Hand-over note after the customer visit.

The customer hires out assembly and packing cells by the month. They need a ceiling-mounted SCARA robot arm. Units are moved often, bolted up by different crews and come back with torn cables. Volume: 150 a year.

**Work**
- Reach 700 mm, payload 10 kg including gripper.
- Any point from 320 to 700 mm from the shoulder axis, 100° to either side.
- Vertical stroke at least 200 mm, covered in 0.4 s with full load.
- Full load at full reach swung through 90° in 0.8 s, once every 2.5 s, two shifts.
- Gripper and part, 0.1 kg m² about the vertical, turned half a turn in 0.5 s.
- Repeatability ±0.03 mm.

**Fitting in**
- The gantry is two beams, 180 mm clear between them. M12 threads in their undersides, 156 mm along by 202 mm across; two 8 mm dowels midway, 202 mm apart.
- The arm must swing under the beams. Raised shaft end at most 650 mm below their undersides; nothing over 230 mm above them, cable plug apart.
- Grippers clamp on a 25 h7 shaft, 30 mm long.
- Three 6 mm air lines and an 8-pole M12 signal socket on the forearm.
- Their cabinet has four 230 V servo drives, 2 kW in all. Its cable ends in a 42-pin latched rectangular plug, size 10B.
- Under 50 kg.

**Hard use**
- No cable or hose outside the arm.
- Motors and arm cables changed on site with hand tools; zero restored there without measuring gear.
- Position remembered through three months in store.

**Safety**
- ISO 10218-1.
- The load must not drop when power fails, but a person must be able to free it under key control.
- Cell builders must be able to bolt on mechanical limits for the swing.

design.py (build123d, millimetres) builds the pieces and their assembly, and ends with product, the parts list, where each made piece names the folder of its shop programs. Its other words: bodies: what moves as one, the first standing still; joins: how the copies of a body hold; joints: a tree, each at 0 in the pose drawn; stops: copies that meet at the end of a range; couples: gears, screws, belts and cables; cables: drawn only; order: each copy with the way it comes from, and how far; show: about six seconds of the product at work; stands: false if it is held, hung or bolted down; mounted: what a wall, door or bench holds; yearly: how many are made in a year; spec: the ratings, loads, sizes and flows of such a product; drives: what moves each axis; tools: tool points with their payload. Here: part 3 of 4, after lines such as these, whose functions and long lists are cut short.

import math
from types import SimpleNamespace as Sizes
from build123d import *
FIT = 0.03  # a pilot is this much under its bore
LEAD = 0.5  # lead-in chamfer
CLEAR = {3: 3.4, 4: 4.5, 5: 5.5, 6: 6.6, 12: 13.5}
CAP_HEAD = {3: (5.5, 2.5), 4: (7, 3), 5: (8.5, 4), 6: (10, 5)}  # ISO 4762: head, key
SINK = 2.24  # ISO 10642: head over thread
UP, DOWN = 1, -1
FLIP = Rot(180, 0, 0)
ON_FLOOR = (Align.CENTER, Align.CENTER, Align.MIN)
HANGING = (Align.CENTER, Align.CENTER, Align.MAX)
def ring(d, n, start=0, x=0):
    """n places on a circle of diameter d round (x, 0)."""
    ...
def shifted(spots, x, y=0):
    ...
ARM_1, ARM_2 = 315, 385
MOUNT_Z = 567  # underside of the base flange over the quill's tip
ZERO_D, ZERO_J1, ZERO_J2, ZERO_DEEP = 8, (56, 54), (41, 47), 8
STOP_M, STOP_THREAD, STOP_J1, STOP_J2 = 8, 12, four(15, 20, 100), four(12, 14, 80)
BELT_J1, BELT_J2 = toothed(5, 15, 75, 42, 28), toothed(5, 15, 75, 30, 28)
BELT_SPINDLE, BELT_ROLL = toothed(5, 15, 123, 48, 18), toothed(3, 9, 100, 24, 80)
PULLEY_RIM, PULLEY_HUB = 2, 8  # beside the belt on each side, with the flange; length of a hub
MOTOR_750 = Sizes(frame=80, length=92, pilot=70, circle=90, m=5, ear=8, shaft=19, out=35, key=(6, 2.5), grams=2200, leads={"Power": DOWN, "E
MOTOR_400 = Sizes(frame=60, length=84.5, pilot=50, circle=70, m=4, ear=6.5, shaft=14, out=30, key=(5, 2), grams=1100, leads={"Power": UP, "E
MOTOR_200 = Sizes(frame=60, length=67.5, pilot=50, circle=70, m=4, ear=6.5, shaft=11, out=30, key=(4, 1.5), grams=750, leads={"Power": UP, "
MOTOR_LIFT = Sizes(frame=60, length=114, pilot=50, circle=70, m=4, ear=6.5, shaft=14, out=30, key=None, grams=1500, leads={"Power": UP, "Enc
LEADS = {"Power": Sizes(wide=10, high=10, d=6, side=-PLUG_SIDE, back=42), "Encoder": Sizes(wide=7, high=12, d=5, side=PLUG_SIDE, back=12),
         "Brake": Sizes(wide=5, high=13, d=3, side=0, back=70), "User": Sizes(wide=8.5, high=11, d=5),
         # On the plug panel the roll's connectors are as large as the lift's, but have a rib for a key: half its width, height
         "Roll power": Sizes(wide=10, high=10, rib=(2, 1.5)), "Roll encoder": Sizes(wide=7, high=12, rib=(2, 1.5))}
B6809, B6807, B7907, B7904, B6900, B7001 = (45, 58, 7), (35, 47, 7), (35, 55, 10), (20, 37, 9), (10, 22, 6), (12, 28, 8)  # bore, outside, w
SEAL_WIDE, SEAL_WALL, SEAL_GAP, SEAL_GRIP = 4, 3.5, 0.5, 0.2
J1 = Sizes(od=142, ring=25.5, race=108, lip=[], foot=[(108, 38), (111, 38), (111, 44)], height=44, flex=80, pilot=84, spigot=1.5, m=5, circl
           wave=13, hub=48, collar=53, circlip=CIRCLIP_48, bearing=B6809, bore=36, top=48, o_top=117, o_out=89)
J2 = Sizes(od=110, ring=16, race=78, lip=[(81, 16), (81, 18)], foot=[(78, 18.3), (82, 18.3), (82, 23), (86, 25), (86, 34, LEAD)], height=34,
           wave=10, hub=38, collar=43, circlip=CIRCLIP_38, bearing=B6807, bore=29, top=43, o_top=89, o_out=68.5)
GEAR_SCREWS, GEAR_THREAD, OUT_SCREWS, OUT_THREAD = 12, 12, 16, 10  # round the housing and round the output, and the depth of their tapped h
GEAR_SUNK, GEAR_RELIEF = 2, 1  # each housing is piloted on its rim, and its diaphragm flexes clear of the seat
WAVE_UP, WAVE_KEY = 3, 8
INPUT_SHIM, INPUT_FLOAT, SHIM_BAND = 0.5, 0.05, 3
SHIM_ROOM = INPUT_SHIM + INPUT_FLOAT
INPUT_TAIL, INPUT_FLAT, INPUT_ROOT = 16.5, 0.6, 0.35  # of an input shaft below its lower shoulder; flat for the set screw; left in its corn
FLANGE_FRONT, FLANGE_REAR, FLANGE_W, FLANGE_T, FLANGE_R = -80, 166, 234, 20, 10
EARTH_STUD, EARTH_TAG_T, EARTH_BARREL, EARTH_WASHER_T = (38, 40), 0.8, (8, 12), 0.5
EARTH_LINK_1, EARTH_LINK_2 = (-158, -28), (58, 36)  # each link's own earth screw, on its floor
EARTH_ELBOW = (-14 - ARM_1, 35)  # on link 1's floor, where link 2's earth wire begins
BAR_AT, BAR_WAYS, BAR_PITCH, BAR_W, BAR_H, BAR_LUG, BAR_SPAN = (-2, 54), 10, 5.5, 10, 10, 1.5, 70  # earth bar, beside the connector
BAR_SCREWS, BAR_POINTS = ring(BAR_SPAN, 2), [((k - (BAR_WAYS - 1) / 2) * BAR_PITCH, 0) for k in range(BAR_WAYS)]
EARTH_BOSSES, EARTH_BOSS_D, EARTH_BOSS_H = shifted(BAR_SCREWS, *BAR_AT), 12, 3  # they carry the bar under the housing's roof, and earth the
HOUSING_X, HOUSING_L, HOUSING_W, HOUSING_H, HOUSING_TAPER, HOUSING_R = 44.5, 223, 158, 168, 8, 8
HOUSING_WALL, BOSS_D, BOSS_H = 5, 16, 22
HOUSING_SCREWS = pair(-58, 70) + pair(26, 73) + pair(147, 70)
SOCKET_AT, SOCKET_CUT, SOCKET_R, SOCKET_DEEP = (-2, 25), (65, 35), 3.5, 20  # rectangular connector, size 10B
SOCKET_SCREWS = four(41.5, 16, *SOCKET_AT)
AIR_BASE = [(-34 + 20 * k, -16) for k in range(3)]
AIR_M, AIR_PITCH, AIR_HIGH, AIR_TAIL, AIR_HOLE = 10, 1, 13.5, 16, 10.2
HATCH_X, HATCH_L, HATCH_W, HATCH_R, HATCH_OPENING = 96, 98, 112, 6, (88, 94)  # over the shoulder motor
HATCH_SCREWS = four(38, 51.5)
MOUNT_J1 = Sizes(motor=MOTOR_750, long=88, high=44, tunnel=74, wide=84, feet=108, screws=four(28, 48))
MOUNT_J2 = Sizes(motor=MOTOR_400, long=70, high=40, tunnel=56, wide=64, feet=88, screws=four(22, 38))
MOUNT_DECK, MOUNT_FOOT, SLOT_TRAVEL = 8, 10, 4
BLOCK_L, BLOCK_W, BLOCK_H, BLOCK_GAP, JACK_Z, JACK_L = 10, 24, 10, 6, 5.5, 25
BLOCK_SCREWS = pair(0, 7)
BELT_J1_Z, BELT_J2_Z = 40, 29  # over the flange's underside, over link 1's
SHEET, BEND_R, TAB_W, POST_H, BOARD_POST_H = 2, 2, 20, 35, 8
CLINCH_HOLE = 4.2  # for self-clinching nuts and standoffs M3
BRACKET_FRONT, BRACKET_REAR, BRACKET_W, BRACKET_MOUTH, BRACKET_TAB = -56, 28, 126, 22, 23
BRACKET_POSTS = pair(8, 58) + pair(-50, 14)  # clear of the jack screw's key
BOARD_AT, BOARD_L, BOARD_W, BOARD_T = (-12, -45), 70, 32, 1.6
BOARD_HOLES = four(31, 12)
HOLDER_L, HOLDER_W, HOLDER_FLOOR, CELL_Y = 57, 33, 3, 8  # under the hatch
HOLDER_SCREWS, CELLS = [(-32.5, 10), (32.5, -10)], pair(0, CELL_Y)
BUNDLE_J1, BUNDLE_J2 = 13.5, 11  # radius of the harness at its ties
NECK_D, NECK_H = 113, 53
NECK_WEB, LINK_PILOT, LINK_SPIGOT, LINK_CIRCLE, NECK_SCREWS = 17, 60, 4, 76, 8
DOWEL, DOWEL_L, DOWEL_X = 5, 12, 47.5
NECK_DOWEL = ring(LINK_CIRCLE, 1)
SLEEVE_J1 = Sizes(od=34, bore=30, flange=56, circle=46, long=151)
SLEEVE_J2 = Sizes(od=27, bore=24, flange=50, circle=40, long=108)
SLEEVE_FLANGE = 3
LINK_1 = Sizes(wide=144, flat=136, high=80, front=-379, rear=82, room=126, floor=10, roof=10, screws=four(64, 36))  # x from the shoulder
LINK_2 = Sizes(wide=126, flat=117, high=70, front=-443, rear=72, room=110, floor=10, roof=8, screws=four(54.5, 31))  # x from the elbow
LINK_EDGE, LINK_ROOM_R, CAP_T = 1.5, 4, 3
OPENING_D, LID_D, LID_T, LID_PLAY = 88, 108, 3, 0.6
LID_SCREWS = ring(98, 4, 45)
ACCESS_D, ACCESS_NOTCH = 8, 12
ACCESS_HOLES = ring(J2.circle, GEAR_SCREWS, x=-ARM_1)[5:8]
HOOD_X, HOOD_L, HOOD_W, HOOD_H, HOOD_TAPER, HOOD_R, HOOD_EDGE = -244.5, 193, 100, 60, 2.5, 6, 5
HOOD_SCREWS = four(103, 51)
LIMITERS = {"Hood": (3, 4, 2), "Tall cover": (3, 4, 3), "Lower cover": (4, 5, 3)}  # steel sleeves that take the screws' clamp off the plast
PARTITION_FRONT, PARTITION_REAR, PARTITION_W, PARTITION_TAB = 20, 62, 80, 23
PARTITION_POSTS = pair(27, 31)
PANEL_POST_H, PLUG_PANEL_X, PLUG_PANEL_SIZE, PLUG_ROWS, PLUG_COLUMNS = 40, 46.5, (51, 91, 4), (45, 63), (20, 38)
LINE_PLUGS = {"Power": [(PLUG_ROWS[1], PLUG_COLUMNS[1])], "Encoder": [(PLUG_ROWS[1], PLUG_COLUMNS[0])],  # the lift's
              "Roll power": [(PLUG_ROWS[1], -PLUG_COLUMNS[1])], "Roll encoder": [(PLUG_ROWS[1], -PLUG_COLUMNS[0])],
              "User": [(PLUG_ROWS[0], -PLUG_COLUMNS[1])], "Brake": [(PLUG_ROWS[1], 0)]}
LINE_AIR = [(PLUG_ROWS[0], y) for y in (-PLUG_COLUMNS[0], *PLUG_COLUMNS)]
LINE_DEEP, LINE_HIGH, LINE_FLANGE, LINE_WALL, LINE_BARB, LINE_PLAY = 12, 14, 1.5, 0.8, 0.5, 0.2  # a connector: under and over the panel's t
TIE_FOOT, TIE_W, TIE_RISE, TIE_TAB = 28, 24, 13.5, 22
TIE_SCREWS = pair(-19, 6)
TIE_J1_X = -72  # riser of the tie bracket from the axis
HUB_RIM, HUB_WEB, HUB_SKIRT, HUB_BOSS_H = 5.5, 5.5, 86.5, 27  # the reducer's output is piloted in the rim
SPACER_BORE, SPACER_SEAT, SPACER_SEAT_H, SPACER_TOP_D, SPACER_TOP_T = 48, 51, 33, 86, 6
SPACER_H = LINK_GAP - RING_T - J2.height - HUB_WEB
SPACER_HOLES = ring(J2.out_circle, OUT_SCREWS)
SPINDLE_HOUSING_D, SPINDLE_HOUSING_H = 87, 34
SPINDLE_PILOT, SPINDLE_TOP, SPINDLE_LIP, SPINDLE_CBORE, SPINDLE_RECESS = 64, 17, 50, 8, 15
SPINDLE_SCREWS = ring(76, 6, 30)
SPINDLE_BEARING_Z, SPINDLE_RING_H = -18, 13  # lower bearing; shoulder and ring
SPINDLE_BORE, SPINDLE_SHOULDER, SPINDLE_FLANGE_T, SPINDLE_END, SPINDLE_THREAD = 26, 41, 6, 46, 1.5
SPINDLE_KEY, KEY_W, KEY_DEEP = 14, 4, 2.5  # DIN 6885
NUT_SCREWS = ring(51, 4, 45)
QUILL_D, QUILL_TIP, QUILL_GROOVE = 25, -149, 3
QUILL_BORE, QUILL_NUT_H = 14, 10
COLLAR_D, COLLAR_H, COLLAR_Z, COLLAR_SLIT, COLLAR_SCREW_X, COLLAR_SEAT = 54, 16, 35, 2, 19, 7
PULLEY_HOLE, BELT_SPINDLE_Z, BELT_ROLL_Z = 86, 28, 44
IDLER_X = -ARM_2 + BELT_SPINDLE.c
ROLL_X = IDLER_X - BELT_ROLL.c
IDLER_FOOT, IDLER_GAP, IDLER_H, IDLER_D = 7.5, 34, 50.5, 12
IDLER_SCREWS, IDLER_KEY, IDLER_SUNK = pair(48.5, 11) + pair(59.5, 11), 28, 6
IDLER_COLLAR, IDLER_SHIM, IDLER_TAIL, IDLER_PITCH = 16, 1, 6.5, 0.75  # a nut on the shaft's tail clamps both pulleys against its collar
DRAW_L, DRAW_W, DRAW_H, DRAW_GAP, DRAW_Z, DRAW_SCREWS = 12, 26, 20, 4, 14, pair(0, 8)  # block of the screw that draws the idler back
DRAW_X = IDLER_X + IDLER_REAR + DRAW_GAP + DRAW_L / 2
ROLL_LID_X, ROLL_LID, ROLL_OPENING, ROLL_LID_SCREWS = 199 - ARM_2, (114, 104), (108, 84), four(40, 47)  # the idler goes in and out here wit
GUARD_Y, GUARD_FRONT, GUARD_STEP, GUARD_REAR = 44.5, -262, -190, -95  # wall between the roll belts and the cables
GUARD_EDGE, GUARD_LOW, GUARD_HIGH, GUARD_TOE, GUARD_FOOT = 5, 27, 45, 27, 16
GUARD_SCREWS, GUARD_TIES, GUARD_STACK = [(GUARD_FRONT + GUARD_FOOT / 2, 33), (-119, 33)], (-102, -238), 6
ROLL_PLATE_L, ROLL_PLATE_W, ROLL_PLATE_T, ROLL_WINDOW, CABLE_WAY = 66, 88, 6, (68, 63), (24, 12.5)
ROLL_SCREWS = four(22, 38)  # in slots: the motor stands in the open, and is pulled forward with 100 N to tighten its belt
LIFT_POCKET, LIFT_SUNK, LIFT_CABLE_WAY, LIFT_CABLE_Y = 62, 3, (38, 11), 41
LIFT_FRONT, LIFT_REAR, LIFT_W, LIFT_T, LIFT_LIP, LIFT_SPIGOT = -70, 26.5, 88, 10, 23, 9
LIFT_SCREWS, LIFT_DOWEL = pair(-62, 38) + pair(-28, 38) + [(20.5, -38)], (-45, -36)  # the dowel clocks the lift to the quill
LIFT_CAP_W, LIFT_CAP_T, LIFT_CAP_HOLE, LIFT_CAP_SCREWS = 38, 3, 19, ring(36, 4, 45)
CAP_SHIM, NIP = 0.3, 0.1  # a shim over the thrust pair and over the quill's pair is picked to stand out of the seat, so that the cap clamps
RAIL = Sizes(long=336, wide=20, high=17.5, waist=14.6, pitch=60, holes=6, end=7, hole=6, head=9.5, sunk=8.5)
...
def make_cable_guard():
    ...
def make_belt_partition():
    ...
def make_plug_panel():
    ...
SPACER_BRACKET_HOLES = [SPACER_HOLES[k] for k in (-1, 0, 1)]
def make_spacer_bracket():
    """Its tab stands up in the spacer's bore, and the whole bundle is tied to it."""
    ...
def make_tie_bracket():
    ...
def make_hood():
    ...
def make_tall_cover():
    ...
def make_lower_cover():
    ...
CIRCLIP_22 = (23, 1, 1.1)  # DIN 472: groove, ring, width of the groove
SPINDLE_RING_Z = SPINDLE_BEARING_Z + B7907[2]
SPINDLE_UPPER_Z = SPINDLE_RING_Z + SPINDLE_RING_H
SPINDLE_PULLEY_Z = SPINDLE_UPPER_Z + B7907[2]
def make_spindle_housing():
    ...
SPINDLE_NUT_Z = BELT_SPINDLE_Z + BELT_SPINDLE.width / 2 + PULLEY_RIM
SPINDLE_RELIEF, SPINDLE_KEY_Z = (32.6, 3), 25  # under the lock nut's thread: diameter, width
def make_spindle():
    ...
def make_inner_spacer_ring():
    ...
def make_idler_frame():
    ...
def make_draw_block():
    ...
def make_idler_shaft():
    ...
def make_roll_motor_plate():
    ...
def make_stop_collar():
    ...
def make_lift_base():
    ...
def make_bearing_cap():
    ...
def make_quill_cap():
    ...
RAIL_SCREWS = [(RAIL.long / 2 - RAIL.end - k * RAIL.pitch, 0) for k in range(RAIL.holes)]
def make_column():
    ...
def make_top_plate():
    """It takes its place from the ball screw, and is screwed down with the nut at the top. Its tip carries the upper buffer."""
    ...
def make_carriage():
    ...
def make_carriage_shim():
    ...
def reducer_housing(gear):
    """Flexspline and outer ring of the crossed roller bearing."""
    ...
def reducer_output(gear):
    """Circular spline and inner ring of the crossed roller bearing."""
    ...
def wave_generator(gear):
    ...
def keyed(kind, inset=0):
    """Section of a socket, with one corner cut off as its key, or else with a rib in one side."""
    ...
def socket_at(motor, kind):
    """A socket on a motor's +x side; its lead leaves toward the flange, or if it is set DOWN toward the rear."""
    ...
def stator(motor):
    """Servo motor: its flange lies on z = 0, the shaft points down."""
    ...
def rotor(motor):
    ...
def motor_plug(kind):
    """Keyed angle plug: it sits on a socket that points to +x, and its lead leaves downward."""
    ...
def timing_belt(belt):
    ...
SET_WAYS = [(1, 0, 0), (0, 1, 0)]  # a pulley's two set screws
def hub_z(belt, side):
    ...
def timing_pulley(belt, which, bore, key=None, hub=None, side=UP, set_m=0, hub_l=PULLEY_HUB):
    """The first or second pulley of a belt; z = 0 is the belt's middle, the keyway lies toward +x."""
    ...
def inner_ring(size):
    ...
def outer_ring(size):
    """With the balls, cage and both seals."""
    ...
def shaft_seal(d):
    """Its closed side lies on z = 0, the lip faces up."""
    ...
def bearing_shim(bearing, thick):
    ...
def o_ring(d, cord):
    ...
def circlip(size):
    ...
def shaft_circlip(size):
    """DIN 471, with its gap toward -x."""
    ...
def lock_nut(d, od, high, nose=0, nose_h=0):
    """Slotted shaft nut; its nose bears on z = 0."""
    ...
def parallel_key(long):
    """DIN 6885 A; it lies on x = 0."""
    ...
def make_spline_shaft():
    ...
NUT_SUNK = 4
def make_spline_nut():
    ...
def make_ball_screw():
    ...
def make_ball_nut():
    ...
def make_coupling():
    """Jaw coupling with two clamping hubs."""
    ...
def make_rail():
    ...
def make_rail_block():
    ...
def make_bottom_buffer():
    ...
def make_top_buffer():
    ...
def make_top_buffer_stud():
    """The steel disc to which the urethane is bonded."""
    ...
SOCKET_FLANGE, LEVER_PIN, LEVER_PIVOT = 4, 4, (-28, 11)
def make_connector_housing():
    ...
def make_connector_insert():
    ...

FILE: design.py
def make_connector_lever():
    """Locking lever at the connector's -x end: two hooks and a grip."""
    hook = [(-15, 6, 2), (-14, 15, 2), (-20, 19, 3), (-25, 25, 3), (-22, 29, 1), (-16.5, 28, 2), (-17, 37, 4), (-26, 37, 4.5), (-34, 27, 8), (-38, 18), (-44, 16, 2), (-45, 7, 2)]
    with BuildPart() as lever:
        for y in (21.5, -23.5):
            extrude(rounded(hook, Plane.XZ.offset(-y)), amount=2, dir=(0, 1, 0))
        extrude(rounded([(-45.5, 8, 2), (-37, 8, 1), (-36.5, 21, 2), (-42, 19, 2), (-46, 13, 3)], Plane.XZ), amount=23, both=True)
        with Locations(*[Plane((-21, y, 32.5), z_dir=(0, 1, 0)) for y in (20, -20)]):
            Cylinder(3, 3)  # rollers
        bore_along([(-47, -6, 13)], (1, 0, 0), plain(5, 5))
        bore_along([(LEVER_PIVOT[0], -25, LEVER_PIVOT[1])], (0, 1, 0), plain(LEVER_PIN, 50))
    return lever.part


def make_air_fitting():
    with BuildPart() as fitting:
        with BuildSketch():
            RegularPolygon(6, 6, major_radius=False)
        extrude(amount=12)
        revolve(section([(0, AIR_HIGH), (10, AIR_HIGH, LEAD), (10, 12), (AIR_M, 0), (AIR_M, -8), (8.5, -8), (8.5, -AIR_TAIL), (0, -AIR_TAIL)]), Axis.Z)
        holes([(0, 0)], AIR_HIGH, DOWN, [(6.1, 0), (6.1, 11), (4, 11), (4, 18), (6.1, 18), (6.1, AIR_HIGH + AIR_TAIL)])
    return fitting.part


PANEL_DEEP = {"socket": 19, "button": 28}


def make_user_socket():
    with BuildPart() as socket:
        revolve(section([(0, 3), (8.2, 3), (8.2, -3), (12, -3), (12, 4), (18, 4, LEAD), (18, 0), (16, 0), (16, -15), (9, -15), (9, -PANEL_DEEP["socket"]), (0, -PANEL_DEEP["socket"])]), Axis.Z)
        holes(ring(5.4, 7) + [(0, 0)], 3, DOWN, plain(0.9, 6))
    return socket.part


def make_brake_button():
    """Its face lies deep in a collar, out of the way of a hand that brushes past."""
    return turned([(0, 2.3), (12, 2.3), (12, 1), (12.4, 1), (12.4, 2), (15, 2), (15, 7), (18, 7, LEAD), (18, 0), (16, 0), (16, -15), (14, -15), (14, -PANEL_DEEP["button"]), (0, -PANEL_DEEP["button"])])


def hex_nut(m, flats, high):
    with BuildPart() as nut:
        with BuildSketch():
            RegularPolygon(flats / 2, 6, major_radius=False)
            Circle(m / 2, mode=Mode.SUBTRACT)
        extrude(amount=high)
    return nut.part


CELL_D, CELL_L = 14.3, 50.3


def make_cell_holder():
    with BuildPart() as holder:
        Box(HOLDER_L, HOLDER_W, HOLDER_FLOOR + 10.5, align=ON_FLOOR)
        bore_along([(-CELL_L / 2, y, HOLDER_FLOOR + CELL_D / 2) for _, y in CELLS], (1, 0, 0), plain(CELL_D, CELL_L))
        extrude(slots([(x - math.copysign(2, x), y) for x, y in HOLDER_SCREWS], 9, 0), amount=HOLDER_FLOOR)  # ears
        with Locations(*[(x, y, HOLDER_FLOOR) for x, y in CELLS]):
            Box(CELL_L - 16, CELL_D + 0.5, CELL_D, align=ON_FLOOR, mode=Mode.SUBTRACT)
        holes(HOLDER_SCREWS, HOLDER_FLOOR, DOWN, countersunk(3, HOLDER_FLOOR))
    return holder.part


def make_cell():
    return turned([(0, 0), (CELL_D, 0, 0.4), (CELL_D, CELL_L - 1.2, 0.4), (5, CELL_L - 1.2), (5, CELL_L), (0, CELL_L)])


def cable_tie(r):
    """Drawn round a bundle of radius r and the tab that lies against it at +x."""
    corner = (r + SHEET, TAB_W / 2)
    turn = math.atan2(corner[1], corner[0]) + math.acos(r / math.hypot(*corner))
    touch = (r * math.cos(turn), r * math.sin(turn))
    with BuildPart() as tie:
        with BuildSketch(mode=Mode.PRIVATE) as loop:
            with BuildLine():
                ThreePointArc(touch, (-r, 0), (touch[0], -touch[1]))
                Polyline(touch, corner, (corner[0], -corner[1]), (touch[0], -touch[1]))
            make_face()
        extrude(offset(loop.sketch, 1.2, mode=Mode.PRIVATE), amount=2.4, both=True)
        with Locations((corner[0] + 3, 0, 0)):
            Box(5, 7, 7)
        extrude(loop.sketch, amount=3, both=True, mode=Mode.SUBTRACT)
    return tie.part


def guard_tie(high):
    """Drawn round the cable guard, at x = 0, and the lines that lie one over the other behind it."""
    inside, outside = GUARD_Y - SHEET, GUARD_Y + GUARD_STACK
    loop = rounded([(inside, GUARD_EDGE), (outside, GUARD_EDGE, 3), (outside, high, 3), (inside, high)], Plane.YZ)
    with BuildPart() as tie:
        extrude(offset(loop, 1.2, mode=Mode.PRIVATE), amount=2.4, both=True)
        with Locations((0, inside - 3, (GUARD_EDGE + high) / 2)):
            Box(7, 5, 7)
        extrude(loop, amount=3, both=True, mode=Mode.SUBTRACT)
    return tie.part


def make_earth_terminal():
    out, high = EARTH_BARREL
    with BuildPart() as terminal:
        with BuildSketch():
            Circle(4)
            Rectangle(3.6, out, align=(Align.CENTER, Align.MIN))
            Circle(2.15, mode=Mode.SUBTRACT)
        extrude(amount=EARTH_TAG_T)
        with Locations((0, out, 0)):
            Cylinder(2.2, high, align=ON_FLOOR)
    return terminal.part


def make_earth_bar():
    """It hangs by its lugs; each point takes one conductor from below."""
    with BuildPart() as bar:
        extrude(slots([(0, 0)], BAR_W, 0, BAR_SPAN), amount=-BAR_LUG)
        Box(BAR_WAYS * BAR_PITCH + 1, BAR_W, BAR_H, align=HANGING)
        holes(BAR_SCREWS, 0, DOWN, plain(CLEAR[4], BAR_LUG))
        holes(BAR_POINTS, -BAR_H, UP, plain(1.8, BAR_H - 2))
    return bar.part

def line_socket(kind):
    """It snaps into the plug panel, whose top is z = 0, by a barb on each end wall."""
    x = LEADS[kind].high / 2
    with BuildPart() as socket:
        extrude(keyed(kind), amount=LINE_DEEP, dir=(0, 0, -1))
        extrude(keyed(kind, -1), amount=LINE_FLANGE, dir=(0, 0, 1))
        extrude(rounded([(x + LINE_BARB, -SHEET), (x, -SHEET - 3), (-x, -SHEET - 3), (-x - LINE_BARB, -SHEET)], Plane.XZ), amount=1, dir=(0, -1, 0))
        extrude(keyed(kind, LINE_WALL), amount=LINE_DEEP - 3, both=True, mode=Mode.SUBTRACT)
    return socket.part


def line_plug(kind):
    x = LEADS[kind].high / 2
    with BuildPart() as plug:
        extrude(Plane.XY.offset(LINE_FLANGE) * keyed(kind), amount=LINE_HIGH - LINE_FLANGE, dir=(0, 0, 1))
        extrude(Plane.XY.offset(LINE_FLANGE) * keyed(kind, LINE_WALL + FIT), amount=LINE_DEEP - 2, dir=(0, 0, -1))
        extrude(rounded([(-x, 3), (-x, 7), (-x - 0.8, 12), (-x - 1.8, 12), (-x - 1, 3)], Plane.XZ), amount=1.5, both=True)  # latch
    return plug.part


def make_access_plug():
    return turned([(0, 1), (11, 1, LEAD), (11, 0), (ACCESS_D + 0.2, 0), (ACCESS_D + 0.2, -6, LEAD), (5, -6), (5, -1), (0, -1)])


# ---------------------------------------------------------------- bought: fasteners
def with_socket(profile, top, key, deep):
    with BuildPart() as screw:
        revolve(section(profile), Axis.Z)
        with BuildSketch(Plane.XY.offset(top)):
            RegularPolygon(key / 2, 6, major_radius=False)
        extrude(amount=-deep, mode=Mode.SUBTRACT)
    return screw.part


def cap_screw(m, long):
    head, key = CAP_HEAD[m]
    return with_socket([(0, -long), (m, -long, m / 10), (m, 0), (head, 0), (head, m, m / 10), (0, m)], m, key, 0.55 * m)


def low_screw(m, long):
    head, high = CAP_HEAD[m][0], 2 * m / 3
    return with_socket([(0, -long), (m, -long, m / 10), (m, 0), (head, 0), (head, high, m / 10), (0, high)], high, high, m / 2)


def sunk_screw(m, long):
    return with_socket([(0, -long), (m, -long, m / 10), (m, -(SINK - 1) * m / 2), (SINK * m, 0), (0, 0)], 0, (m + 1) / 2, 0.44 * m)


def set_screw(m, long):
    return with_socket([(0, -long), (m, -long, m / 8), (m, 0), (0, 0)], 0, m / 2, 0.4 * long)


def standoff(m, high, stud):
    with BuildPart() as post:
        with BuildSketch():
            RegularPolygon(CAP_HEAD[m][0] / 2, 6, major_radius=False)
        extrude(amount=high)
        Cylinder(m / 2, stud, align=HANGING)
        holes([(0, 0)], high, DOWN, plain(m, min(high - 1.5, 10)))
    return post.part


def make_board_post():
    return turned([(3, 0), (CLINCH_HOLE, 0), (CLINCH_HOLE, SHEET + BOARD_POST_H), (3, SHEET + BOARD_POST_H)])


def make_clinch_nut():
    return turned([(3, -0.9), (CLINCH_HOLE, -0.9), (CLINCH_HOLE, 0), (6.3, 0), (6.3, 1.5), (3, 1.5)])


def make_earth_washer():
    with BuildPart() as washer:
        with BuildSketch():
            Circle(4)
            Circle(2.15, mode=Mode.SUBTRACT)
            with PolarLocations(4, 8):
                Rectangle(1.8, 1.2, mode=Mode.SUBTRACT)
        extrude(amount=EARTH_WASHER_T)
    return washer.part


WASHER_T = 1


def make_washer():
    return turned([(5.3, 0), (10, 0), (10, WASHER_T), (5.3, WASHER_T)])


def make_idler_shim():
    return turned([(B6900[0] + 0.1, 0), (IDLER_COLLAR, 0), (IDLER_COLLAR, IDLER_SHIM), (B6900[0] + 0.1, IDLER_SHIM)])


def limiter(cover):
    m, outside, long = LIMITERS[cover]
    return turned([(m + 0.2, 0), (outside, 0), (outside, long), (m + 0.2, long)])


def make_dowel():
    return turned([(0, 0), (DOWEL, 0, LEAD), (DOWEL, DOWEL_L, LEAD), (0, DOWEL_L)])


# ---------------------------------------------------------------- lists of like pieces
PULLEYS = {  # belt, first or second, bore, key, hub, its side, set screw, length of the hub
    "Shoulder pulley": (BELT_J1, 1, B6809[0], None, 60, DOWN, 5),
    "Shoulder motor pulley": (BELT_J1, 2, MOTOR_750.shaft, MOTOR_750.key, 34, UP, 4),
    "Elbow pulley": (BELT_J2, 1, B6807[0], None, 46, DOWN, 5),
    "Elbow motor pulley": (BELT_J2, 2, MOTOR_400.shaft, MOTOR_400.key, 28, UP, 4),
    "Spindle pulley": (BELT_SPINDLE, 1, B7907[0], (KEY_W, KEY_W - KEY_DEEP), SPINDLE_SHOULDER, DOWN, 0, BELT_SPINDLE_Z - BELT_SPINDLE.width / 2 - PULLEY_RIM - SPINDLE_PULLEY_Z),
    "Small idler pulley": (BELT_SPINDLE, 2, IDLER_D, (KEY_W, KEY_W - KEY_DEEP), None, DOWN, 0),
    "Roll motor pulley": (BELT_ROLL, 1, MOTOR_200.shaft, MOTOR_200.key, 22, UP, 3),
    "Large idler pulley": (BELT_ROLL, 2, IDLER_D, (KEY_W, KEY_W - KEY_DEEP), None, UP, 0)}
BELTS = {"Shoulder belt": BELT_J1, "Elbow belt": BELT_J2, "Spindle belt": BELT_SPINDLE, "Roll belt": BELT_ROLL}
MOTORS = {"Shoulder": MOTOR_750, "Elbow": MOTOR_400, "Lift": MOTOR_LIFT, "Roll": MOTOR_200}
LOCK_NUTS = {"Spindle": (B7907[0], 50, 8), "Quill": (B7904[0], 30, QUILL_NUT_H, 25, 2.5), "Ball screw": (B7001[0], 22, 8, 17, 3), "Idler": (B6900[0], 18, 6, 14, 2)}  # thread, outside, height, nose
CAP, LOW, SUNK, SET = "ISO4762", "DIN7984", "ISO10642", "ISO4026"
SCREWS = {  # standard, thread, length, count
    "Shoulder gear screw": (CAP, 5, 20, GEAR_SCREWS), "Neck screw": (CAP, 5, 25, OUT_SCREWS), "Sleeve screw": (CAP, 3, 8, 6),
    "Shoulder set screw": (SET, 5, 8, 2), "Elbow set screw": (SET, 5, 6, 2), "Motor set screw": (SET, 4, 5, 4), "Roll set screw": (SET, 3, 4, 2),
    "Shoulder motor screw": (CAP, 5, 16, 4), "Mount screw": (CAP, 5, 20, 8), "Block screw": (CAP, 4, 16, 4), "Jack screw": (CAP, 4, JACK_L, 2),
    "Post screw": (CAP, 4, 8, 6), "Earth screw": (CAP, 4, 8, 4), "Board screw": (CAP, 3, 8, 4), "Holder screw": (SUNK, 3, 6, 2),
    "Housing screw": (CAP, 5, 25, len(HOUSING_SCREWS)), "Connector screw": (CAP, 4, 12, 4), "Hatch screw": (SUNK, 3, 8, 4), "Link 1 screw": (CAP, 6, 20, NECK_SCREWS),
    "Blanking screw": (SET, STOP_M, 8, len(STOP_J2)), "Earth bar screw": (CAP, 4, 10, len(BAR_SCREWS)),
    "Elbow gear screw": (CAP, 4, 25, GEAR_SCREWS), "Elbow motor screw": (CAP, 4, 14, 4), "Tie screw": (SUNK, 3, 14, 4),
    "Spacer screw": (CAP, 4, 20, OUT_SCREWS), "Link 2 screw": (CAP, 5, 20, OUT_SCREWS), "Hood screw": (LOW, 3, 10, 4), "End cap screw": (SUNK, 3, 10, 16), "Lid screw": (SUNK, 3, 10, 12),
    "Spindle housing screw": (CAP, 4, 35, 6), "Spline nut screw": (CAP, 4, 10, 4), "Idler screw": (CAP, 5, 16, 4), "Roll plate screw": (CAP, 5, 16, 4), "Roll motor screw": (CAP, 4, 12, 4),
    "Lift motor screw": (CAP, 4, 12, 4), "Lift base screw": (CAP, 5, 18, len(LIFT_SCREWS)), "Bearing cap screw": (SUNK, 3, 8, 4), "Quill cap screw": (SUNK, 3, 8, 4), "Ball nut screw": (CAP, 5, 20, len(BALL_NUT_SCREWS)),
    "Column screw": (CAP, 5, 16, len(COLUMN_SCREWS + TOP_SCREWS)), "Rail screw": (CAP, 5, 18, RAIL.holes), "Carriage screw": (CAP, 5, 10, 4), "Draw screw": (CAP, 5, 30, 1), "Draw block screw": (SUNK, 4, 20, 2),
    "Coupling screw": (CAP, 3, 12, 2), "Collar screw": (CAP, 5, 20, 1), "Tall cover screw": (CAP, 3, 10, 4), "Lower cover screw": (CAP, 4, 12, 4)}
POST_STUD, M4_NUT, PANEL_NUT, AIR_NUT = 8, (4, 7, 3.2), (16, 19, 3), (AIR_M, 13, 3)  # nuts: thread, flats, height

# ---------------------------------------------------------------- frames in the robot
BASE, GEAR_1, NECK, UPPER = (Pos(0, 0, z) for z in (MOUNT_Z, GEAR_1_Z, NECK_Z, LINK_1_Z))
GEAR_2, HUB, FORE = (Pos(ELBOW_X, 0, z) for z in (GEAR_2_Z, HUB_Z, LINK_2_Z))
QUILL, LIFT, IDLER, ROLL = (FORE * Pos(x, 0, 0) for x in (-ARM_2, SCREW_X, IDLER_X, ROLL_X))
HOUSING, SPACER = BASE * Pos(0, 0, FLANGE_T), FORE * Pos(0, 0, LINK_2.high)
CONNECTOR, BRACKET = HOUSING * Pos(*SOCKET_AT, HOUSING_H), HOUSING * Pos(0, 0, POST_H)
BOARD, HATCH = BRACKET * Pos(*BOARD_AT, SHEET + BOARD_POST_H), HOUSING * Pos(HATCH_X, 0, HOUSING_H)
HOLDER = HATCH * FLIP * Rot(0, 0, 90)
FLOOR_1, FLOOR_2 = UPPER * Pos(0, 0, LINK_1.floor), FORE * Pos(0, 0, LINK_2.floor)
PARTITION, HOOD = FLOOR_1 * Pos(-ARM_1, 0, POST_H), UPPER * Pos(HOOD_X, 0, LINK_1.high)
SEAT_1, SEAT_2 = HOUSING * Pos(BELT_J1.c, 0, 0), FLOOR_1 * Pos(BELT_J2.c - ARM_1, 0, 0)
BLOCKS = [HOUSING * Pos(*BLOCK_J1, 0), FLOOR_1 * Pos(*BLOCK_J2, 0)]
TIE_BRACKET, DRAW_BLOCK, ROLL_LID_AT = FLOOR_1 * Pos(TIE_J1_X, 0, 0), FLOOR_2 * Pos(DRAW_X, 0, 0), FORE * Pos(ROLL_LID_X, 0, 0)
CLINCHED = [(TIE_BRACKET, TIE_SCREWS, LINK_1.floor), (FLOOR_2, GUARD_SCREWS, LINK_2.floor)]
EARTHS = [frame * Pos(*spot, EARTH_WASHER_T) for frame, spot in ((HOUSING, EARTH_STUD), (FLOOR_1, EARTH_LINK_1), (FLOOR_2, EARTH_LINK_2), (FLOOR_1, EARTH_ELBOW))]
EARTH_BAR = HOUSING * Pos(*BAR_AT, HOUSING_H - HOUSING_WALL - EARTH_BOSS_H - EARTH_WASHER_T)
PLUG_PANEL, SPACER_BRACKET = PARTITION * Pos(0, 0, SHEET + PANEL_POST_H), SPACER * Pos(0, 0, -LINK_2.roof - SHEET) * Rot(0, 0, -90)
SLEEVES = [NECK * Pos(0, 0, NECK_END), HUB * Pos(0, 0, -HUB_BOSS_H)]
CARRIAGE, NUT_SEAT, COLUMN = QUILL * Pos(0, 0, CARRIAGE_Z), LIFT * Pos(0, 0, NUT_SEAT_Z), QUILL * Pos(0, 0, LIFT_TOP)
RAIL_AT, SLIDER_AT = (QUILL * Plane((RAIL_X, RAIL_Y, z), x_dir=(0, 0, 1), z_dir=(0, -1, 0)).location for z in (RAIL_Z, SLIDER_Z))
QUILL_CAP, THRUST_CAP, TOP_PLATE = CARRIAGE * Pos(0, 0, NOSE_T + NIP), LIFT * Pos(0, 0, LIFT_TOP + NIP), QUILL * Pos(0, 0, TOP_PLATE_Z)
COLLAR, IDLER_SHAFT = QUILL * Pos(0, 0, QUILL_TIP + COLLAR_Z), IDLER * Pos(0, 0, LINK_2.floor + IDLER_FOOT)
ROLL_FACE = LINK_2.high - LINK_2.roof
ROTOR_AT = {"Shoulder": SEAT_1 * Pos(0, 0, MOUNT_J1.high), "Elbow": SEAT_2 * Pos(0, 0, MOUNT_J2.high), "Lift": LIFT * Pos(0, 0, LIFT_SUNK) * FLIP, "Roll": ROLL * Pos(0, 0, ROLL_FACE)}
STATOR_AT = {axis: ROTOR_AT[axis] * Rot(0, 0, turn) for axis, turn in (("Shoulder", 180), ("Elbow", 0), ("Lift", -90), ("Roll", 90))}
BELT_AT = {"Shoulder belt": BASE * Pos(0, 0, BELT_J1_Z), "Elbow belt": UPPER * Pos(-ARM_1, 0, BELT_J2_Z), "Spindle belt": QUILL * Pos(0, 0, BELT_SPINDLE_Z), "Roll belt": ROLL * Pos(0, 0, BELT_ROLL_Z)}
PULLEY_AT = {name: BELT_AT[belt] * Pos(BELTS[belt].c * (size[1] - 1), 0, 0) for name, size in PULLEYS.items() for belt in BELTS if BELTS[belt] is size[0]}
TIE_UP, TIE_ALONG = 8, 14  # a tie from the tip of an upright tab, from the riser of a tie bracket
TIE_AT = [BRACKET * Pos(0, 0, BRACKET_TAB - TIE_UP) * Rot(0, 0, 180), TIE_BRACKET * Pos(TIE_ALONG, 0, TIE_RISE + BUNDLE_J1) * Rot(0, 90, 0),
          PARTITION * Pos(0, 0, PARTITION_TAB - TIE_UP), SPACER_BRACKET * Pos(0, 0, PARTITION_TAB - TIE_UP)]


def link_ends(frame, link):
    return [frame * Plane((x, 0, link.high / 2), x_dir=(0, way, 0), z_dir=(way, 0, 0)).location for x, way in ((link.front, -1), (link.rear, 1))]


ENDS_1, ENDS_2 = link_ends(UPPER, LINK_1), link_ends(FORE, LINK_2)
PANEL = ENDS_2[1]


def plug_at(axis, kind):
    return STATOR_AT[axis] * socket_at(MOTORS[axis], kind)


def at(frame, spots, z=0, way=UP):
    """Places in a frame; what is set DOWN hangs head down."""
    return [frame * Pos(x, y, z) * (Rot() if way == UP else FLIP) for x, y in spots]


def on_axis(frame, *heights):
    return [frame * Pos(0, 0, z) for z in heights]


def set_screw_places(pulley, long):
    """The first bears on the key or flat, the second on the round shaft."""
    belt, _, bore, key, _, side, _ = PULLEYS[pulley]
    tips = (bore / 2 + (key[1] if key else -INPUT_FLAT), bore / 2)
    return [PULLEY_AT[pulley] * Plane(Vector(way) * (tip + long) + Vector(0, 0, hub_z(belt, side)), z_dir=way).location for way, tip in zip(SET_WAYS, tips)]


def bearing_heights(gear):
    return GEAR_RELIEF, gear.spigot - gear.height - gear.bearing[2]


def seal_places(frame, gear):
    upper, lower = bearing_heights(gear)
    return [frame * Pos(0, 0, upper + gear.bearing[2] + SHIM_ROOM + SEAL_GAP + SEAL_WIDE) * FLIP, frame * Pos(0, 0, lower - SEAL_GAP - SEAL_WIDE)]


BEARING_AT = {"Shoulder": on_axis(GEAR_1, *bearing_heights(J1)), "Elbow": on_axis(GEAR_2, *bearing_heights(J2)), "Spindle": on_axis(QUILL, SPINDLE_UPPER_Z, SPINDLE_BEARING_Z),
              "Quill": on_axis(CARRIAGE, CARRIAGE_LIP, CARRIAGE_LIP + B7904[2]), "Thrust": on_axis(LIFT, THRUST_TOP - 2 * B7001[2], THRUST_TOP - B7001[2]),
              "Small": on_axis(IDLER_SHAFT, -B6900[2], IDLER_GAP) + on_axis(LIFT, TOP_BEARING_Z)}
TOP_CORD, OUT_CORD, O_RING_SUNK = 1.5, 1, 0.3  # an O-ring's middle lies this share of its cord under the face
JACK = Pos(BLOCK_L / 2 + BLOCK_GAP - JACK_L, 0, JACK_Z) * Rot(0, -90, 0)
MOUNT_SCREWS = at(SEAT_1, MOUNT_J1.screws, MOUNT_FOOT) + at(SEAT_2, MOUNT_J2.screws, MOUNT_FOOT)
POSTS = at(HOUSING, BRACKET_POSTS) + at(FLOOR_1, shifted(PARTITION_POSTS, -ARM_1))
PLUGS = (at(UPPER, [*ACCESS_HOLES, ZERO_J1], LINK_1.high) + at(UPPER, [ZERO_J1, *shifted([ZERO_J2], -ARM_1)], 0, DOWN) + at(SPACER, [ZERO_J2, EARTH_LINK_2]) + at(FORE, [ZERO_J2], 0, DOWN))
DOWELS = [place * Pos(0, 0, -DOWEL_L / 2) for place in at(NECK, NECK_DOWEL, -NECK_H) + at(SPACER, [(DOWEL_X, 0)]) + at(COLUMN, COLUMN_DOWELS) + at(LIFT, [LIFT_DOWEL], LINK_2.high)]
LIMITER_AT = {"Hood": at(HOOD, HOOD_SCREWS), "Tall cover": at(QUILL, COVER_SCREWS, LINK_2.high), "Lower cover": at(LIFT, LOWER_SCREWS, 0, DOWN)}


def copies(piece, places):
    return [place * piece for place in places]


def screws(name, places):
    standard, m, long, _ = SCREWS[name]
    return copies({CAP: cap_screw, LOW: low_screw, SUNK: sunk_screw, SET: set_screw}[standard](m, long), places)


def motor_plugs(kind):
    return copies(motor_plug(kind), [plug_at(axis, kind) for axis in MOTORS if kind in MOTORS[axis].leads])


def cover_screws(cover):
    return screws(f"{cover} screw", [place * Pos(0, 0, LIMITERS[cover][2]) for place in LIMITER_AT[cover]])


def pulley(name):
    return PULLEY_AT[name] * timing_pulley(*PULLEYS[name])


if __name__ == "__main__":
    assembly = Compound(children=[
        BASE * make_base_flange(),  # Base flange-1
        HOUSING * make_base_housing(),  # Base housing-1
        *screws("Housing screw", at(BASE, HOUSING_SCREWS, FLANGE_SUNK, DOWN)),  # Housing screw
        CONNECTOR * make_connector_housing(),  # Connector housing-1
        CONNECTOR * make_connector_insert(),  # Connector insert-1
        *copies(make_connector_lever(), [CONNECTOR, CONNECTOR * Rot(0, 0, 180)]),  # Connector lever
        *screws("Connector screw", at(HOUSING, SOCKET_SCREWS, HOUSING_H - HOUSING_WALL, DOWN)),  # Connector screw
        *copies(hex_nut(*M4_NUT), at(HOUSING, SOCKET_SCREWS, HOUSING_H + SOCKET_FLANGE)),  # Connector nut
        *copies(make_air_fitting(), at(HOUSING, AIR_BASE, HOUSING_H) + at(PANEL, PANEL_AIR, CAP_T) + at(PLUG_PANEL, LINE_AIR, SHEET)),  # Air fitting
        *copies(hex_nut(*AIR_NUT), at(HOUSING, AIR_BASE, HOUSING_H - HOUSING_WALL, DOWN) + at(PANEL, PANEL_AIR, 0, DOWN) + at(PLUG_PANEL, LINE_AIR, 0, DOWN)),  # Air nut
        HATCH * make_battery_hatch(),  # Battery hatch-1
        *screws("Hatch screw", at(HATCH, HATCH_SCREWS, LID_T)),  # Hatch screw
        *copies(standoff(4, POST_H, POST_STUD), POSTS),  # Post
        BRACKET * make_base_bracket(),  # Base bracket-1
        *screws("Post screw", at(BRACKET, BRACKET_POSTS, SHEET) + at(PLUG_PANEL, PARTITION_POSTS, SHEET)),  # Post screw
        *copies(make_board_post(), at(BRACKET, BOARD_POSTS)),  # Board post
        BOARD * make_battery_board(),  # Battery board-1
        *screws("Board screw", at(BOARD, BOARD_HOLES, BOARD_T)),  # Board screw
        HOLDER * make_cell_holder(),  # Cell holder-1
        *screws("Holder screw", at(HOLDER, HOLDER_SCREWS, HOLDER_FLOOR)),  # Holder screw
        *copies(make_cell(), [HOLDER * Pos(-CELL_L / 2, y, HOLDER_FLOOR + CELL_D / 2) * Rot(0, 90, 0) for _, y in CELLS]),  # Cell
        *copies(make_earth_washer(), [place * Pos(0, 0, -EARTH_WASHER_T) for place in EARTHS] + at(EARTH_BAR, BAR_SCREWS)),  # Earth washer
        *copies(make_earth_terminal(), EARTHS),  # Earth terminal
        *screws("Earth screw", [place * Pos(0, 0, EARTH_TAG_T) for place in EARTHS]),  # Earth screw
        EARTH_BAR * make_earth_bar(),  # Earth bar-1
        *screws("Earth bar screw", at(EARTH_BAR, BAR_SCREWS, -BAR_LUG, DOWN)),  # Earth bar screw
        *copies(cable_tie(BUNDLE_J1), TIE_AT[:2]),  # Shoulder tie
        *copies(cable_tie(BUNDLE_J2), TIE_AT[2:]),  # Elbow tie
        FLOOR_2 * Pos(GUARD_TIES[0], 0, 0) * guard_tie(GUARD_HIGH),  # Forearm tie-1
        FLOOR_2 * Pos(GUARD_TIES[1], 0, 0) * guard_tie(GUARD_LOW),  # Guard tie-1
        *motor_plugs("Power"),  # Motor power plug
        *motor_plugs("Encoder"),  # Motor encoder plug
        *motor_plugs("Brake"),  # Motor brake plug

        GEAR_1 * reducer_housing(J1),  # Shoulder reducer housing-1
        GEAR_1 * reducer_output(J1),  # Shoulder reducer output-1
        GEAR_1 * wave_generator(J1),  # Shoulder wave generator-1
        GEAR_1 * Pos(0, 0, -O_RING_SUNK * TOP_CORD) * o_ring(J1.o_top, TOP_CORD),  # Shoulder housing O-ring-1
        NECK * Pos(0, 0, O_RING_SUNK * OUT_CORD) * o_ring(J1.o_out, OUT_CORD),  # Shoulder output O-ring-1
        *screws("Shoulder gear screw", at(BASE, ring(J1.circle, GEAR_SCREWS), FLANGE_T - FLANGE_SUNK)),  # Shoulder gear screw
        GEAR_1 * make_shoulder_input_shaft(),  # Shoulder input shaft-1
        GEAR_1 * Pos(J1.hub / 2 - KEY_DEEP, 0, wave_z(J1, 0.5)) * parallel_key(WAVE_KEY),  # Shoulder key-1
        GEAR_1 * Pos(0, 0, wave_z(J1, 1)) * shaft_circlip(J1.circlip),  # Shoulder circlip-1
        *copies(inner_ring(B6809), BEARING_AT["Shoulder"]),  # Shoulder bearing inner ring
        *copies(outer_ring(B6809), BEARING_AT["Shoulder"]),  # Shoulder bearing outer ring
        GEAR_1 * Pos(0, 0, GEAR_RELIEF + B6809[2]) * bearing_shim(B6809, INPUT_SHIM),  # Shoulder shim-1
        *copies(shaft_seal(B6809[0]), seal_places(GEAR_1, J1)),  # Shoulder seal
        pulley("Shoulder pulley"),  # Shoulder pulley-1
        *screws("Shoulder set screw", set_screw_places("Shoulder pulley", 8)),  # Shoulder set screw
        BELT_AT["Shoulder belt"] * timing_belt(BELT_J1),  # Shoulder belt-1
        pulley("Shoulder motor pulley"),  # Shoulder motor pulley-1
        *screws("Motor set screw", set_screw_places("Shoulder motor pulley", 5) + set_screw_places("Elbow motor pulley", 5)),  # Motor set screw
        SEAT_1 * make_shoulder_motor_mount(),  # Shoulder motor mount-1
        STATOR_AT["Shoulder"] * stator(MOTOR_750),  # Shoulder motor stator-1
        ROTOR_AT["Shoulder"] * rotor(MOTOR_750),  # Shoulder motor rotor-1
        *screws("Shoulder motor screw", at(ROTOR_AT["Shoulder"], motor_screws(MOTOR_750), MOTOR_750.ear)),  # Shoulder motor screw
        *copies(make_washer(), MOUNT_SCREWS + at(ROLL, ROLL_SCREWS, LINK_2.high) + at(IDLER, IDLER_SCREWS, IDLER_SUNK, DOWN)),  # Washer
        *screws("Mount screw", [place * Pos(0, 0, WASHER_T) for place in MOUNT_SCREWS]),  # Mount screw
        *copies(make_tension_block(), BLOCKS),  # Tension block
        *screws("Block screw", [place for block in BLOCKS for place in at(block, BLOCK_SCREWS, BLOCK_H)]),  # Block screw
        *screws("Jack screw", [block * JACK for block in BLOCKS]),  # Jack screw
        *copies(hex_nut(*M4_NUT), [block * JACK * Pos(0, 0, BLOCK_L + BLOCK_GAP - JACK_L) for block in BLOCKS]),  # Jack nut

        NECK * make_neck(),  # Neck-1
        *screws("Neck screw", at(NECK, ring(J1.out_circle, OUT_SCREWS), -NECK_WEB, DOWN)),  # Neck screw
        *copies(make_dowel(), DOWELS),  # Dowel
        SLEEVES[0] * make_shoulder_cable_sleeve(),  # Shoulder cable sleeve-1
        SLEEVES[1] * make_elbow_cable_sleeve(),  # Elbow cable sleeve-1
        *screws("Sleeve screw", [place for frame, size in zip(SLEEVES, (SLEEVE_J1, SLEEVE_J2)) for place in at(frame, ring(size.circle, 3), -SLEEVE_FLANGE, DOWN)]),  # Sleeve screw
        UPPER * make_link_1(),  # Link 1-1
        *screws("Link 1 screw", at(UPPER, NECK_BOLTS, LINK_1.high - LINK_1.roof, DOWN)),  # Link 1 screw
        *screws("Blanking screw", at(UPPER, LINK_1_TAPPED[STOP_M], 0, DOWN)),  # Blanking screw
        *copies(make_link_1_cap(), ENDS_1),  # Link 1 cap
        *screws("End cap screw", [place for ends, link in ((ENDS_1, LINK_1), (ENDS_2, LINK_2)) for end in ends for place in at(end, link.screws, CAP_T)]),  # End cap screw
        *copies(make_service_lid(), [UPPER, FORE]),  # Service lid
        *screws("Lid screw", at(UPPER, LID_SCREWS, 0, DOWN) + at(FORE, LID_SCREWS, 0, DOWN) + at(ROLL_LID_AT, ROLL_LID_SCREWS, 0, DOWN)),  # Lid screw
        HOOD * make_hood(),  # Hood-1
        *copies(limiter("Hood"), LIMITER_AT["Hood"]),  # Hood sleeve
        *cover_screws("Hood"),  # Hood screw
        *copies(make_access_plug(), PLUGS),  # Access plug
        TIE_BRACKET * make_tie_bracket(),  # Tie bracket-1
        *copies(make_clinch_nut(), [place for frame, spots, _ in CLINCHED for place in at(frame, spots, SHEET)]),  # Clinch nut
        *screws("Tie screw", [place for frame, spots, floor in CLINCHED for place in at(frame, spots, -floor, DOWN)]),  # Tie screw
        PARTITION * make_belt_partition(),  # Belt partition-1
        *copies(standoff(4, PANEL_POST_H, POST_STUD), at(PARTITION, PARTITION_POSTS, SHEET)),  # Panel post
        PLUG_PANEL * make_plug_panel(),  # Plug panel-1

        *copies(line_socket("Power"), at(PLUG_PANEL, LINE_PLUGS["Power"], SHEET)),  # Power line socket
        *copies(line_plug("Power"), at(PLUG_PANEL, LINE_PLUGS["Power"], SHEET)),  # Power line plug
        *copies(line_socket("Encoder"), at(PLUG_PANEL, LINE_PLUGS["Encoder"], SHEET)),  # Encoder line socket
        *copies(line_plug("Encoder"), at(PLUG_PANEL, LINE_PLUGS["Encoder"], SHEET)),  # Encoder line plug
        *copies(line_socket("Roll power"), at(PLUG_PANEL, LINE_PLUGS["Roll power"], SHEET)),  # Roll power line socket
        *copies(line_plug("Roll power"), at(PLUG_PANEL, LINE_PLUGS["Roll power"], SHEET)),  # Roll power line plug
        *copies(line_socket("Roll encoder"), at(PLUG_PANEL, LINE_PLUGS["Roll encoder"], SHEET)),  # Roll encoder line socket
        *copies(line_plug("Roll encoder"), at(PLUG_PANEL, LINE_PLUGS["Roll encoder"], SHEET)),  # Roll encoder line plug
        *copies(line_socket("User"), at(PLUG_PANEL, LINE_PLUGS["User"], SHEET)),  # User line socket
        *copies(line_plug("User"), at(PLUG_PANEL, LINE_PLUGS["User"], SHEET)),  # User line plug
        *copies(line_socket("Brake"), at(PLUG_PANEL, LINE_PLUGS["Brake"], SHEET)),  # Brake line socket
        *copies(line_plug("Brake"), at(PLUG_PANEL, LINE_PLUGS["Brake"], SHEET)),  # Brake line plug

        GEAR_2 * make_elbow_ring(),  # Elbow ring-1
        GEAR_2 * reducer_housing(J2),  # Elbow reducer housing-1
        GEAR_2 * reducer_output(J2),  # Elbow reducer output-1
        GEAR_2 * wave_generator(J2),  # Elbow wave generator-1
        GEAR_2 * Pos(0, 0, -O_RING_SUNK * TOP_CORD) * o_ring(J2.o_top, TOP_CORD),  # Elbow housing O-ring-1
        HUB * Pos(0, 0, O_RING_SUNK * OUT_CORD) * o_ring(J2.o_out, OUT_CORD),  # Elbow output O-ring-1
        *screws("Elbow gear screw", at(GEAR_2, ring(J2.circle, GEAR_SCREWS), RING_TOP)),  # Elbow gear screw
        GEAR_2 * make_elbow_input_shaft(),  # Elbow input shaft-1
        GEAR_2 * Pos(J2.hub / 2 - KEY_DEEP, 0, wave_z(J2, 0.5)) * parallel_key(WAVE_KEY),  # Elbow key-1
        GEAR_2 * Pos(0, 0, wave_z(J2, 1)) * shaft_circlip(J2.circlip),  # Elbow circlip-1
        *copies(inner_ring(B6807), BEARING_AT["Elbow"]),  # Elbow bearing inner ring
        *copies(outer_ring(B6807), BEARING_AT["Elbow"]),  # Elbow bearing outer ring
        GEAR_2 * Pos(0, 0, GEAR_RELIEF + B6807[2]) * bearing_shim(B6807, INPUT_SHIM),  # Elbow shim-1
        *copies(shaft_seal(B6807[0]), seal_places(GEAR_2, J2)),  # Elbow seal
        pulley("Elbow pulley"),  # Elbow pulley-1
        *screws("Elbow set screw", set_screw_places("Elbow pulley", 6)),  # Elbow set screw
        BELT_AT["Elbow belt"] * timing_belt(BELT_J2),  # Elbow belt-1
        pulley("Elbow motor pulley"),  # Elbow motor pulley-1
        SEAT_2 * make_elbow_motor_mount(),  # Elbow motor mount-1
        STATOR_AT["Elbow"] * stator(MOTOR_400),  # Elbow motor stator-1
        ROTOR_AT["Elbow"] * rotor(MOTOR_400),  # Elbow motor rotor-1
        *screws("Elbow motor screw", at(ROTOR_AT["Elbow"], motor_screws(MOTOR_400), MOTOR_400.ear)),  # Elbow motor screw

        HUB * make_elbow_hub(),  # Elbow hub-1
        SPACER * make_spacer(),  # Spacer-1
        *screws("Spacer screw", at(SPACER, SPACER_HOLES, SPACER_H - SPACER_TOP_T, DOWN)),  # Spacer screw
        FORE * make_link_2(),  # Link 2-1
        SPACER_BRACKET * make_spacer_bracket(),  # Spacer bracket-1
        *screws("Link 2 screw", at(SPACER_BRACKET, SPACER_BRACKET_HOLES, 0, DOWN) + at(SPACER_BRACKET, SPACER_HOLES[2:-1], SHEET, DOWN)),  # Link 2 screw
        ENDS_2[0] * make_link_2_cap(),  # Link 2 cap-1
        PANEL * make_user_panel(),  # User panel-1
        PANEL * Pos(*PANEL_SOCKET, CAP_T) * make_user_socket(),  # User socket-1
        PANEL * Pos(*PANEL_BUTTON, CAP_T) * make_brake_button(),  # Brake button-1
        *copies(hex_nut(*PANEL_NUT), at(PANEL, [PANEL_SOCKET], 0, DOWN)),  # Socket nut
        *copies(hex_nut(*PANEL_NUT), at(PANEL, [PANEL_BUTTON], 0, DOWN)),  # Button nut
        QUILL * Pos(0, 0, LINK_2.high) * make_tall_cover(),  # Tall cover-1
        *copies(limiter("Tall cover"), LIMITER_AT["Tall cover"]),  # Tall cover sleeve
        *cover_screws("Tall cover"),  # Tall cover screw
        LIFT * make_lower_cover(),  # Lower cover-1
        *copies(limiter("Lower cover"), LIMITER_AT["Lower cover"]),  # Lower cover sleeve
        *cover_screws("Lower cover"),  # Lower cover screw
        ROLL_LID_AT * make_roll_lid(),  # Roll lid-1
        FLOOR_2 * make_cable_guard(),  # Cable guard-1

        QUILL * make_spindle_housing(),  # Spindle housing-1
        *screws("Spindle housing screw", at(QUILL, SPINDLE_SCREWS, SPINDLE_CBORE - SPINDLE_HOUSING_H, DOWN)),  # Spindle housing screw
        *copies(inner_ring(B7907), BEARING_AT["Spindle"]),  # Spindle bearing inner ring
        *copies(outer_ring(B7907), BEARING_AT["Spindle"]),  # Spindle bearing outer ring
        QUILL * Pos(0, 0, SPINDLE_RING_Z) * make_inner_spacer_ring(),  # Inner spacer ring-1
        QUILL * make_spindle(),  # Spindle-1
        QUILL * Pos(B7907[0] / 2 - KEY_DEEP, 0, SPINDLE_KEY_Z) * parallel_key(SPINDLE_KEY),  # Spindle key-1
        pulley("Spindle pulley"),  # Spindle pulley-1
        QUILL * Pos(0, 0, SPINDLE_NUT_Z) * lock_nut(*LOCK_NUTS["Spindle"]),  # Spindle lock nut-1
        QUILL * Pos(0, 0, -SPINDLE_HOUSING_H) * make_spline_nut(),  # Spline nut-1
        *screws("Spline nut screw", at(QUILL, NUT_SCREWS, NUT_SUNK - SPINDLE_HOUSING_H, DOWN)),  # Spline nut screw
        QUILL * Pos(0, 0, QUILL_TIP) * make_spline_shaft(),  # Spline shaft-1
        COLLAR * make_stop_collar(),  # Stop collar-1
        *screws("Collar screw", [COLLAR * Pos(COLLAR_SCREW_X, -COLLAR_SEAT, COLLAR_H / 2) * Rot(90, 0, 0)]),  # Collar screw
        BELT_AT["Spindle belt"] * timing_belt(BELT_SPINDLE),  # Spindle belt-1
        IDLER * Pos(0, 0, LINK_2.floor) * make_idler_frame(),  # Idler frame-1
        *screws("Idler screw", at(IDLER, IDLER_SCREWS, IDLER_SUNK - WASHER_T, DOWN)),  # Idler screw
        DRAW_BLOCK * make_draw_block(),  # Draw block-1
        *screws("Draw block screw", at(DRAW_BLOCK, DRAW_SCREWS, -LINK_2.floor, DOWN)),  # Draw block screw
        *screws("Draw screw", [DRAW_BLOCK * Pos(DRAW_L / 2, 0, DRAW_Z) * Rot(0, 90, 0)]),  # Draw screw
        *copies(inner_ring(B6900), BEARING_AT["Small"]),  # Small bearing inner ring
        *copies(outer_ring(B6900), BEARING_AT["Small"]),  # Small bearing outer ring
        IDLER_SHAFT * make_idler_shaft(),  # Idler shaft-1
        IDLER_SHAFT * Pos(IDLER_D / 2 - KEY_DEEP, 0, IDLER_GAP / 2) * parallel_key(IDLER_KEY),  # Idler key-1
        IDLER_SHAFT * Pos(0, 0, IDLER_GAP + B6900[2]) * circlip(CIRCLIP_22),  # Idler circlip-1
        IDLER_SHAFT * make_idler_shim(),  # Idler shim-1
        BEARING_AT["Small"][0] * FLIP * lock_nut(*LOCK_NUTS["Idler"]),  # Idler lock nut-1
        pulley("Small idler pulley"),  # Small idler pulley-1
        pulley("Large idler pulley"),  # Large idler pulley-1
        BELT_AT["Roll belt"] * timing_belt(BELT_ROLL),  # Roll belt-1
        pulley("Roll motor pulley"),  # Roll motor pulley-1
        *screws("Roll set screw", set_screw_places("Roll motor pulley", 4)),  # Roll set screw
        ROLL * Pos(0, 0, ROLL_FACE - ROLL_PLATE_T) * make_roll_motor_plate(),  # Roll motor plate-1
        *screws("Roll plate screw", at(ROLL, ROLL_SCREWS, LINK_2.high + WASHER_T)),  # Roll plate screw
        STATOR_AT["Roll"] * stator(MOTOR_200),  # Roll motor stator-1
        ROTOR_AT["Roll"] * rotor(MOTOR_200),  # Roll motor rotor-1
        *screws("Roll motor screw", at(ROTOR_AT["Roll"], motor_screws(MOTOR_200), MOTOR_200.ear)),  # Roll motor screw

        STATOR_AT["Lift"] * stator(MOTOR_LIFT),  # Lift motor stator-1
        ROTOR_AT["Lift"] * rotor(MOTOR_LIFT),  # Lift motor rotor-1
        *screws("Lift motor screw", at(ROTOR_AT["Lift"], motor_screws(MOTOR_LIFT), MOTOR_LIFT.ear)),  # Lift motor screw
        LIFT * Pos(0, 0, COUPLING_Z) * make_coupling(),  # Coupling-1
        *screws("Coupling screw", [LIFT * Pos(CLAMP_SEAT, CLAMP_Y, COUPLING_Z + z) * Rot(0, -90, 0) for z in CLAMP_Z]),  # Coupling screw
        LIFT * Pos(0, 0, LINK_2.high) * make_lift_base(),  # Lift base-1
        *screws("Lift base screw", at(LIFT, LIFT_SCREWS, LIFT_TOP)),  # Lift base screw
        *copies(inner_ring(B7001), BEARING_AT["Thrust"]),  # Thrust bearing inner ring
        *copies(outer_ring(B7001), BEARING_AT["Thrust"]),  # Thrust bearing outer ring
        LIFT * Pos(0, 0, THRUST_TOP) * bearing_shim(B7001, CAP_SHIM),  # Thrust shim-1
        THRUST_CAP * make_bearing_cap(),  # Bearing cap-1
        *screws("Bearing cap screw", at(THRUST_CAP, LIFT_CAP_SCREWS, LIFT_CAP_T)),  # Bearing cap screw
        LIFT * make_ball_screw(),  # Ball screw-1
        BEARING_AT["Thrust"][0] * FLIP * lock_nut(*LOCK_NUTS["Ball screw"]),  # Ball screw lock nut-1
        NUT_SEAT * make_ball_nut(),  # Ball nut-1
        *screws("Ball nut screw", at(NUT_SEAT, BALL_NUT_SCREWS, BALL_FLANGE[2])),  # Ball nut screw
        COLUMN * make_column(),  # Column-1
        *screws("Column screw", at(COLUMN, COLUMN_SCREWS, COLUMN_SUNK - LIFT_T, DOWN) + at(TOP_PLATE, TOP_SCREWS, TOP_PLATE_T - TOP_SUNK)),  # Column screw
        RAIL_AT * make_rail(),  # Rail-1
        *screws("Rail screw", at(RAIL_AT, RAIL_SCREWS, RAIL.high - RAIL.sunk)),  # Rail screw
        SLIDER_AT * make_rail_block(),  # Rail block-1
        TOP_PLATE * make_top_plate(),  # Top plate-1
        TOP_PLATE * make_top_buffer(),  # Top buffer-1
        TOP_PLATE * make_top_buffer_stud(),  # Top buffer stud-1
        CARRIAGE * make_carriage(),  # Carriage-1
        CARRIAGE * Pos(0, 0, -BUFFER_H) * make_bottom_buffer(),  # Bottom buffer-1
        SLIDER_AT * Pos(0, 0, SLIDER.high) * make_carriage_shim(),  # Carriage shim-1
        *screws("Carriage screw", at(SLIDER_AT, SLIDER.screws, SLIDER.high + CHEEK_SHIM + CHEEK_T - CHEEK_SUNK)),  # Carriage screw
        *copies(inner_ring(B7904), BEARING_AT["Quill"]),  # Quill bearing inner ring
        *copies(outer_ring(B7904), BEARING_AT["Quill"]),  # Quill bearing outer ring
        QUILL_CAP * Pos(0, 0, -CAP_SHIM) * bearing_shim(B7904, CAP_SHIM),  # Quill shim-1
        QUILL_CAP * make_quill_cap(),  # Quill cap-1
        *screws("Quill cap screw", at(QUILL_CAP, QUILL_CAP_SCREWS, LIFT_CAP_T)),  # Quill cap screw
        QUILL_CAP * Pos(0, 0, -CAP_SHIM) * lock_nut(*LOCK_NUTS["Quill"]),  # Quill lock nut-1
    ])


# ---------------------------------------------------------------- the parts list
WHITE, WHITE_PLASTIC, STEEL, BLACK_STEEL, ALUMINIUM = "#efeee9 paint", "#efeee9 plastic", "bright steel", "blackened steel", "aluminium"
S235, C45, AL_6061, AL_6063, AL_5052 = "mild steel S235", "steel C45", "aluminium 6061-T6", "aluminium 6063-T6", "aluminium 5052-H32"
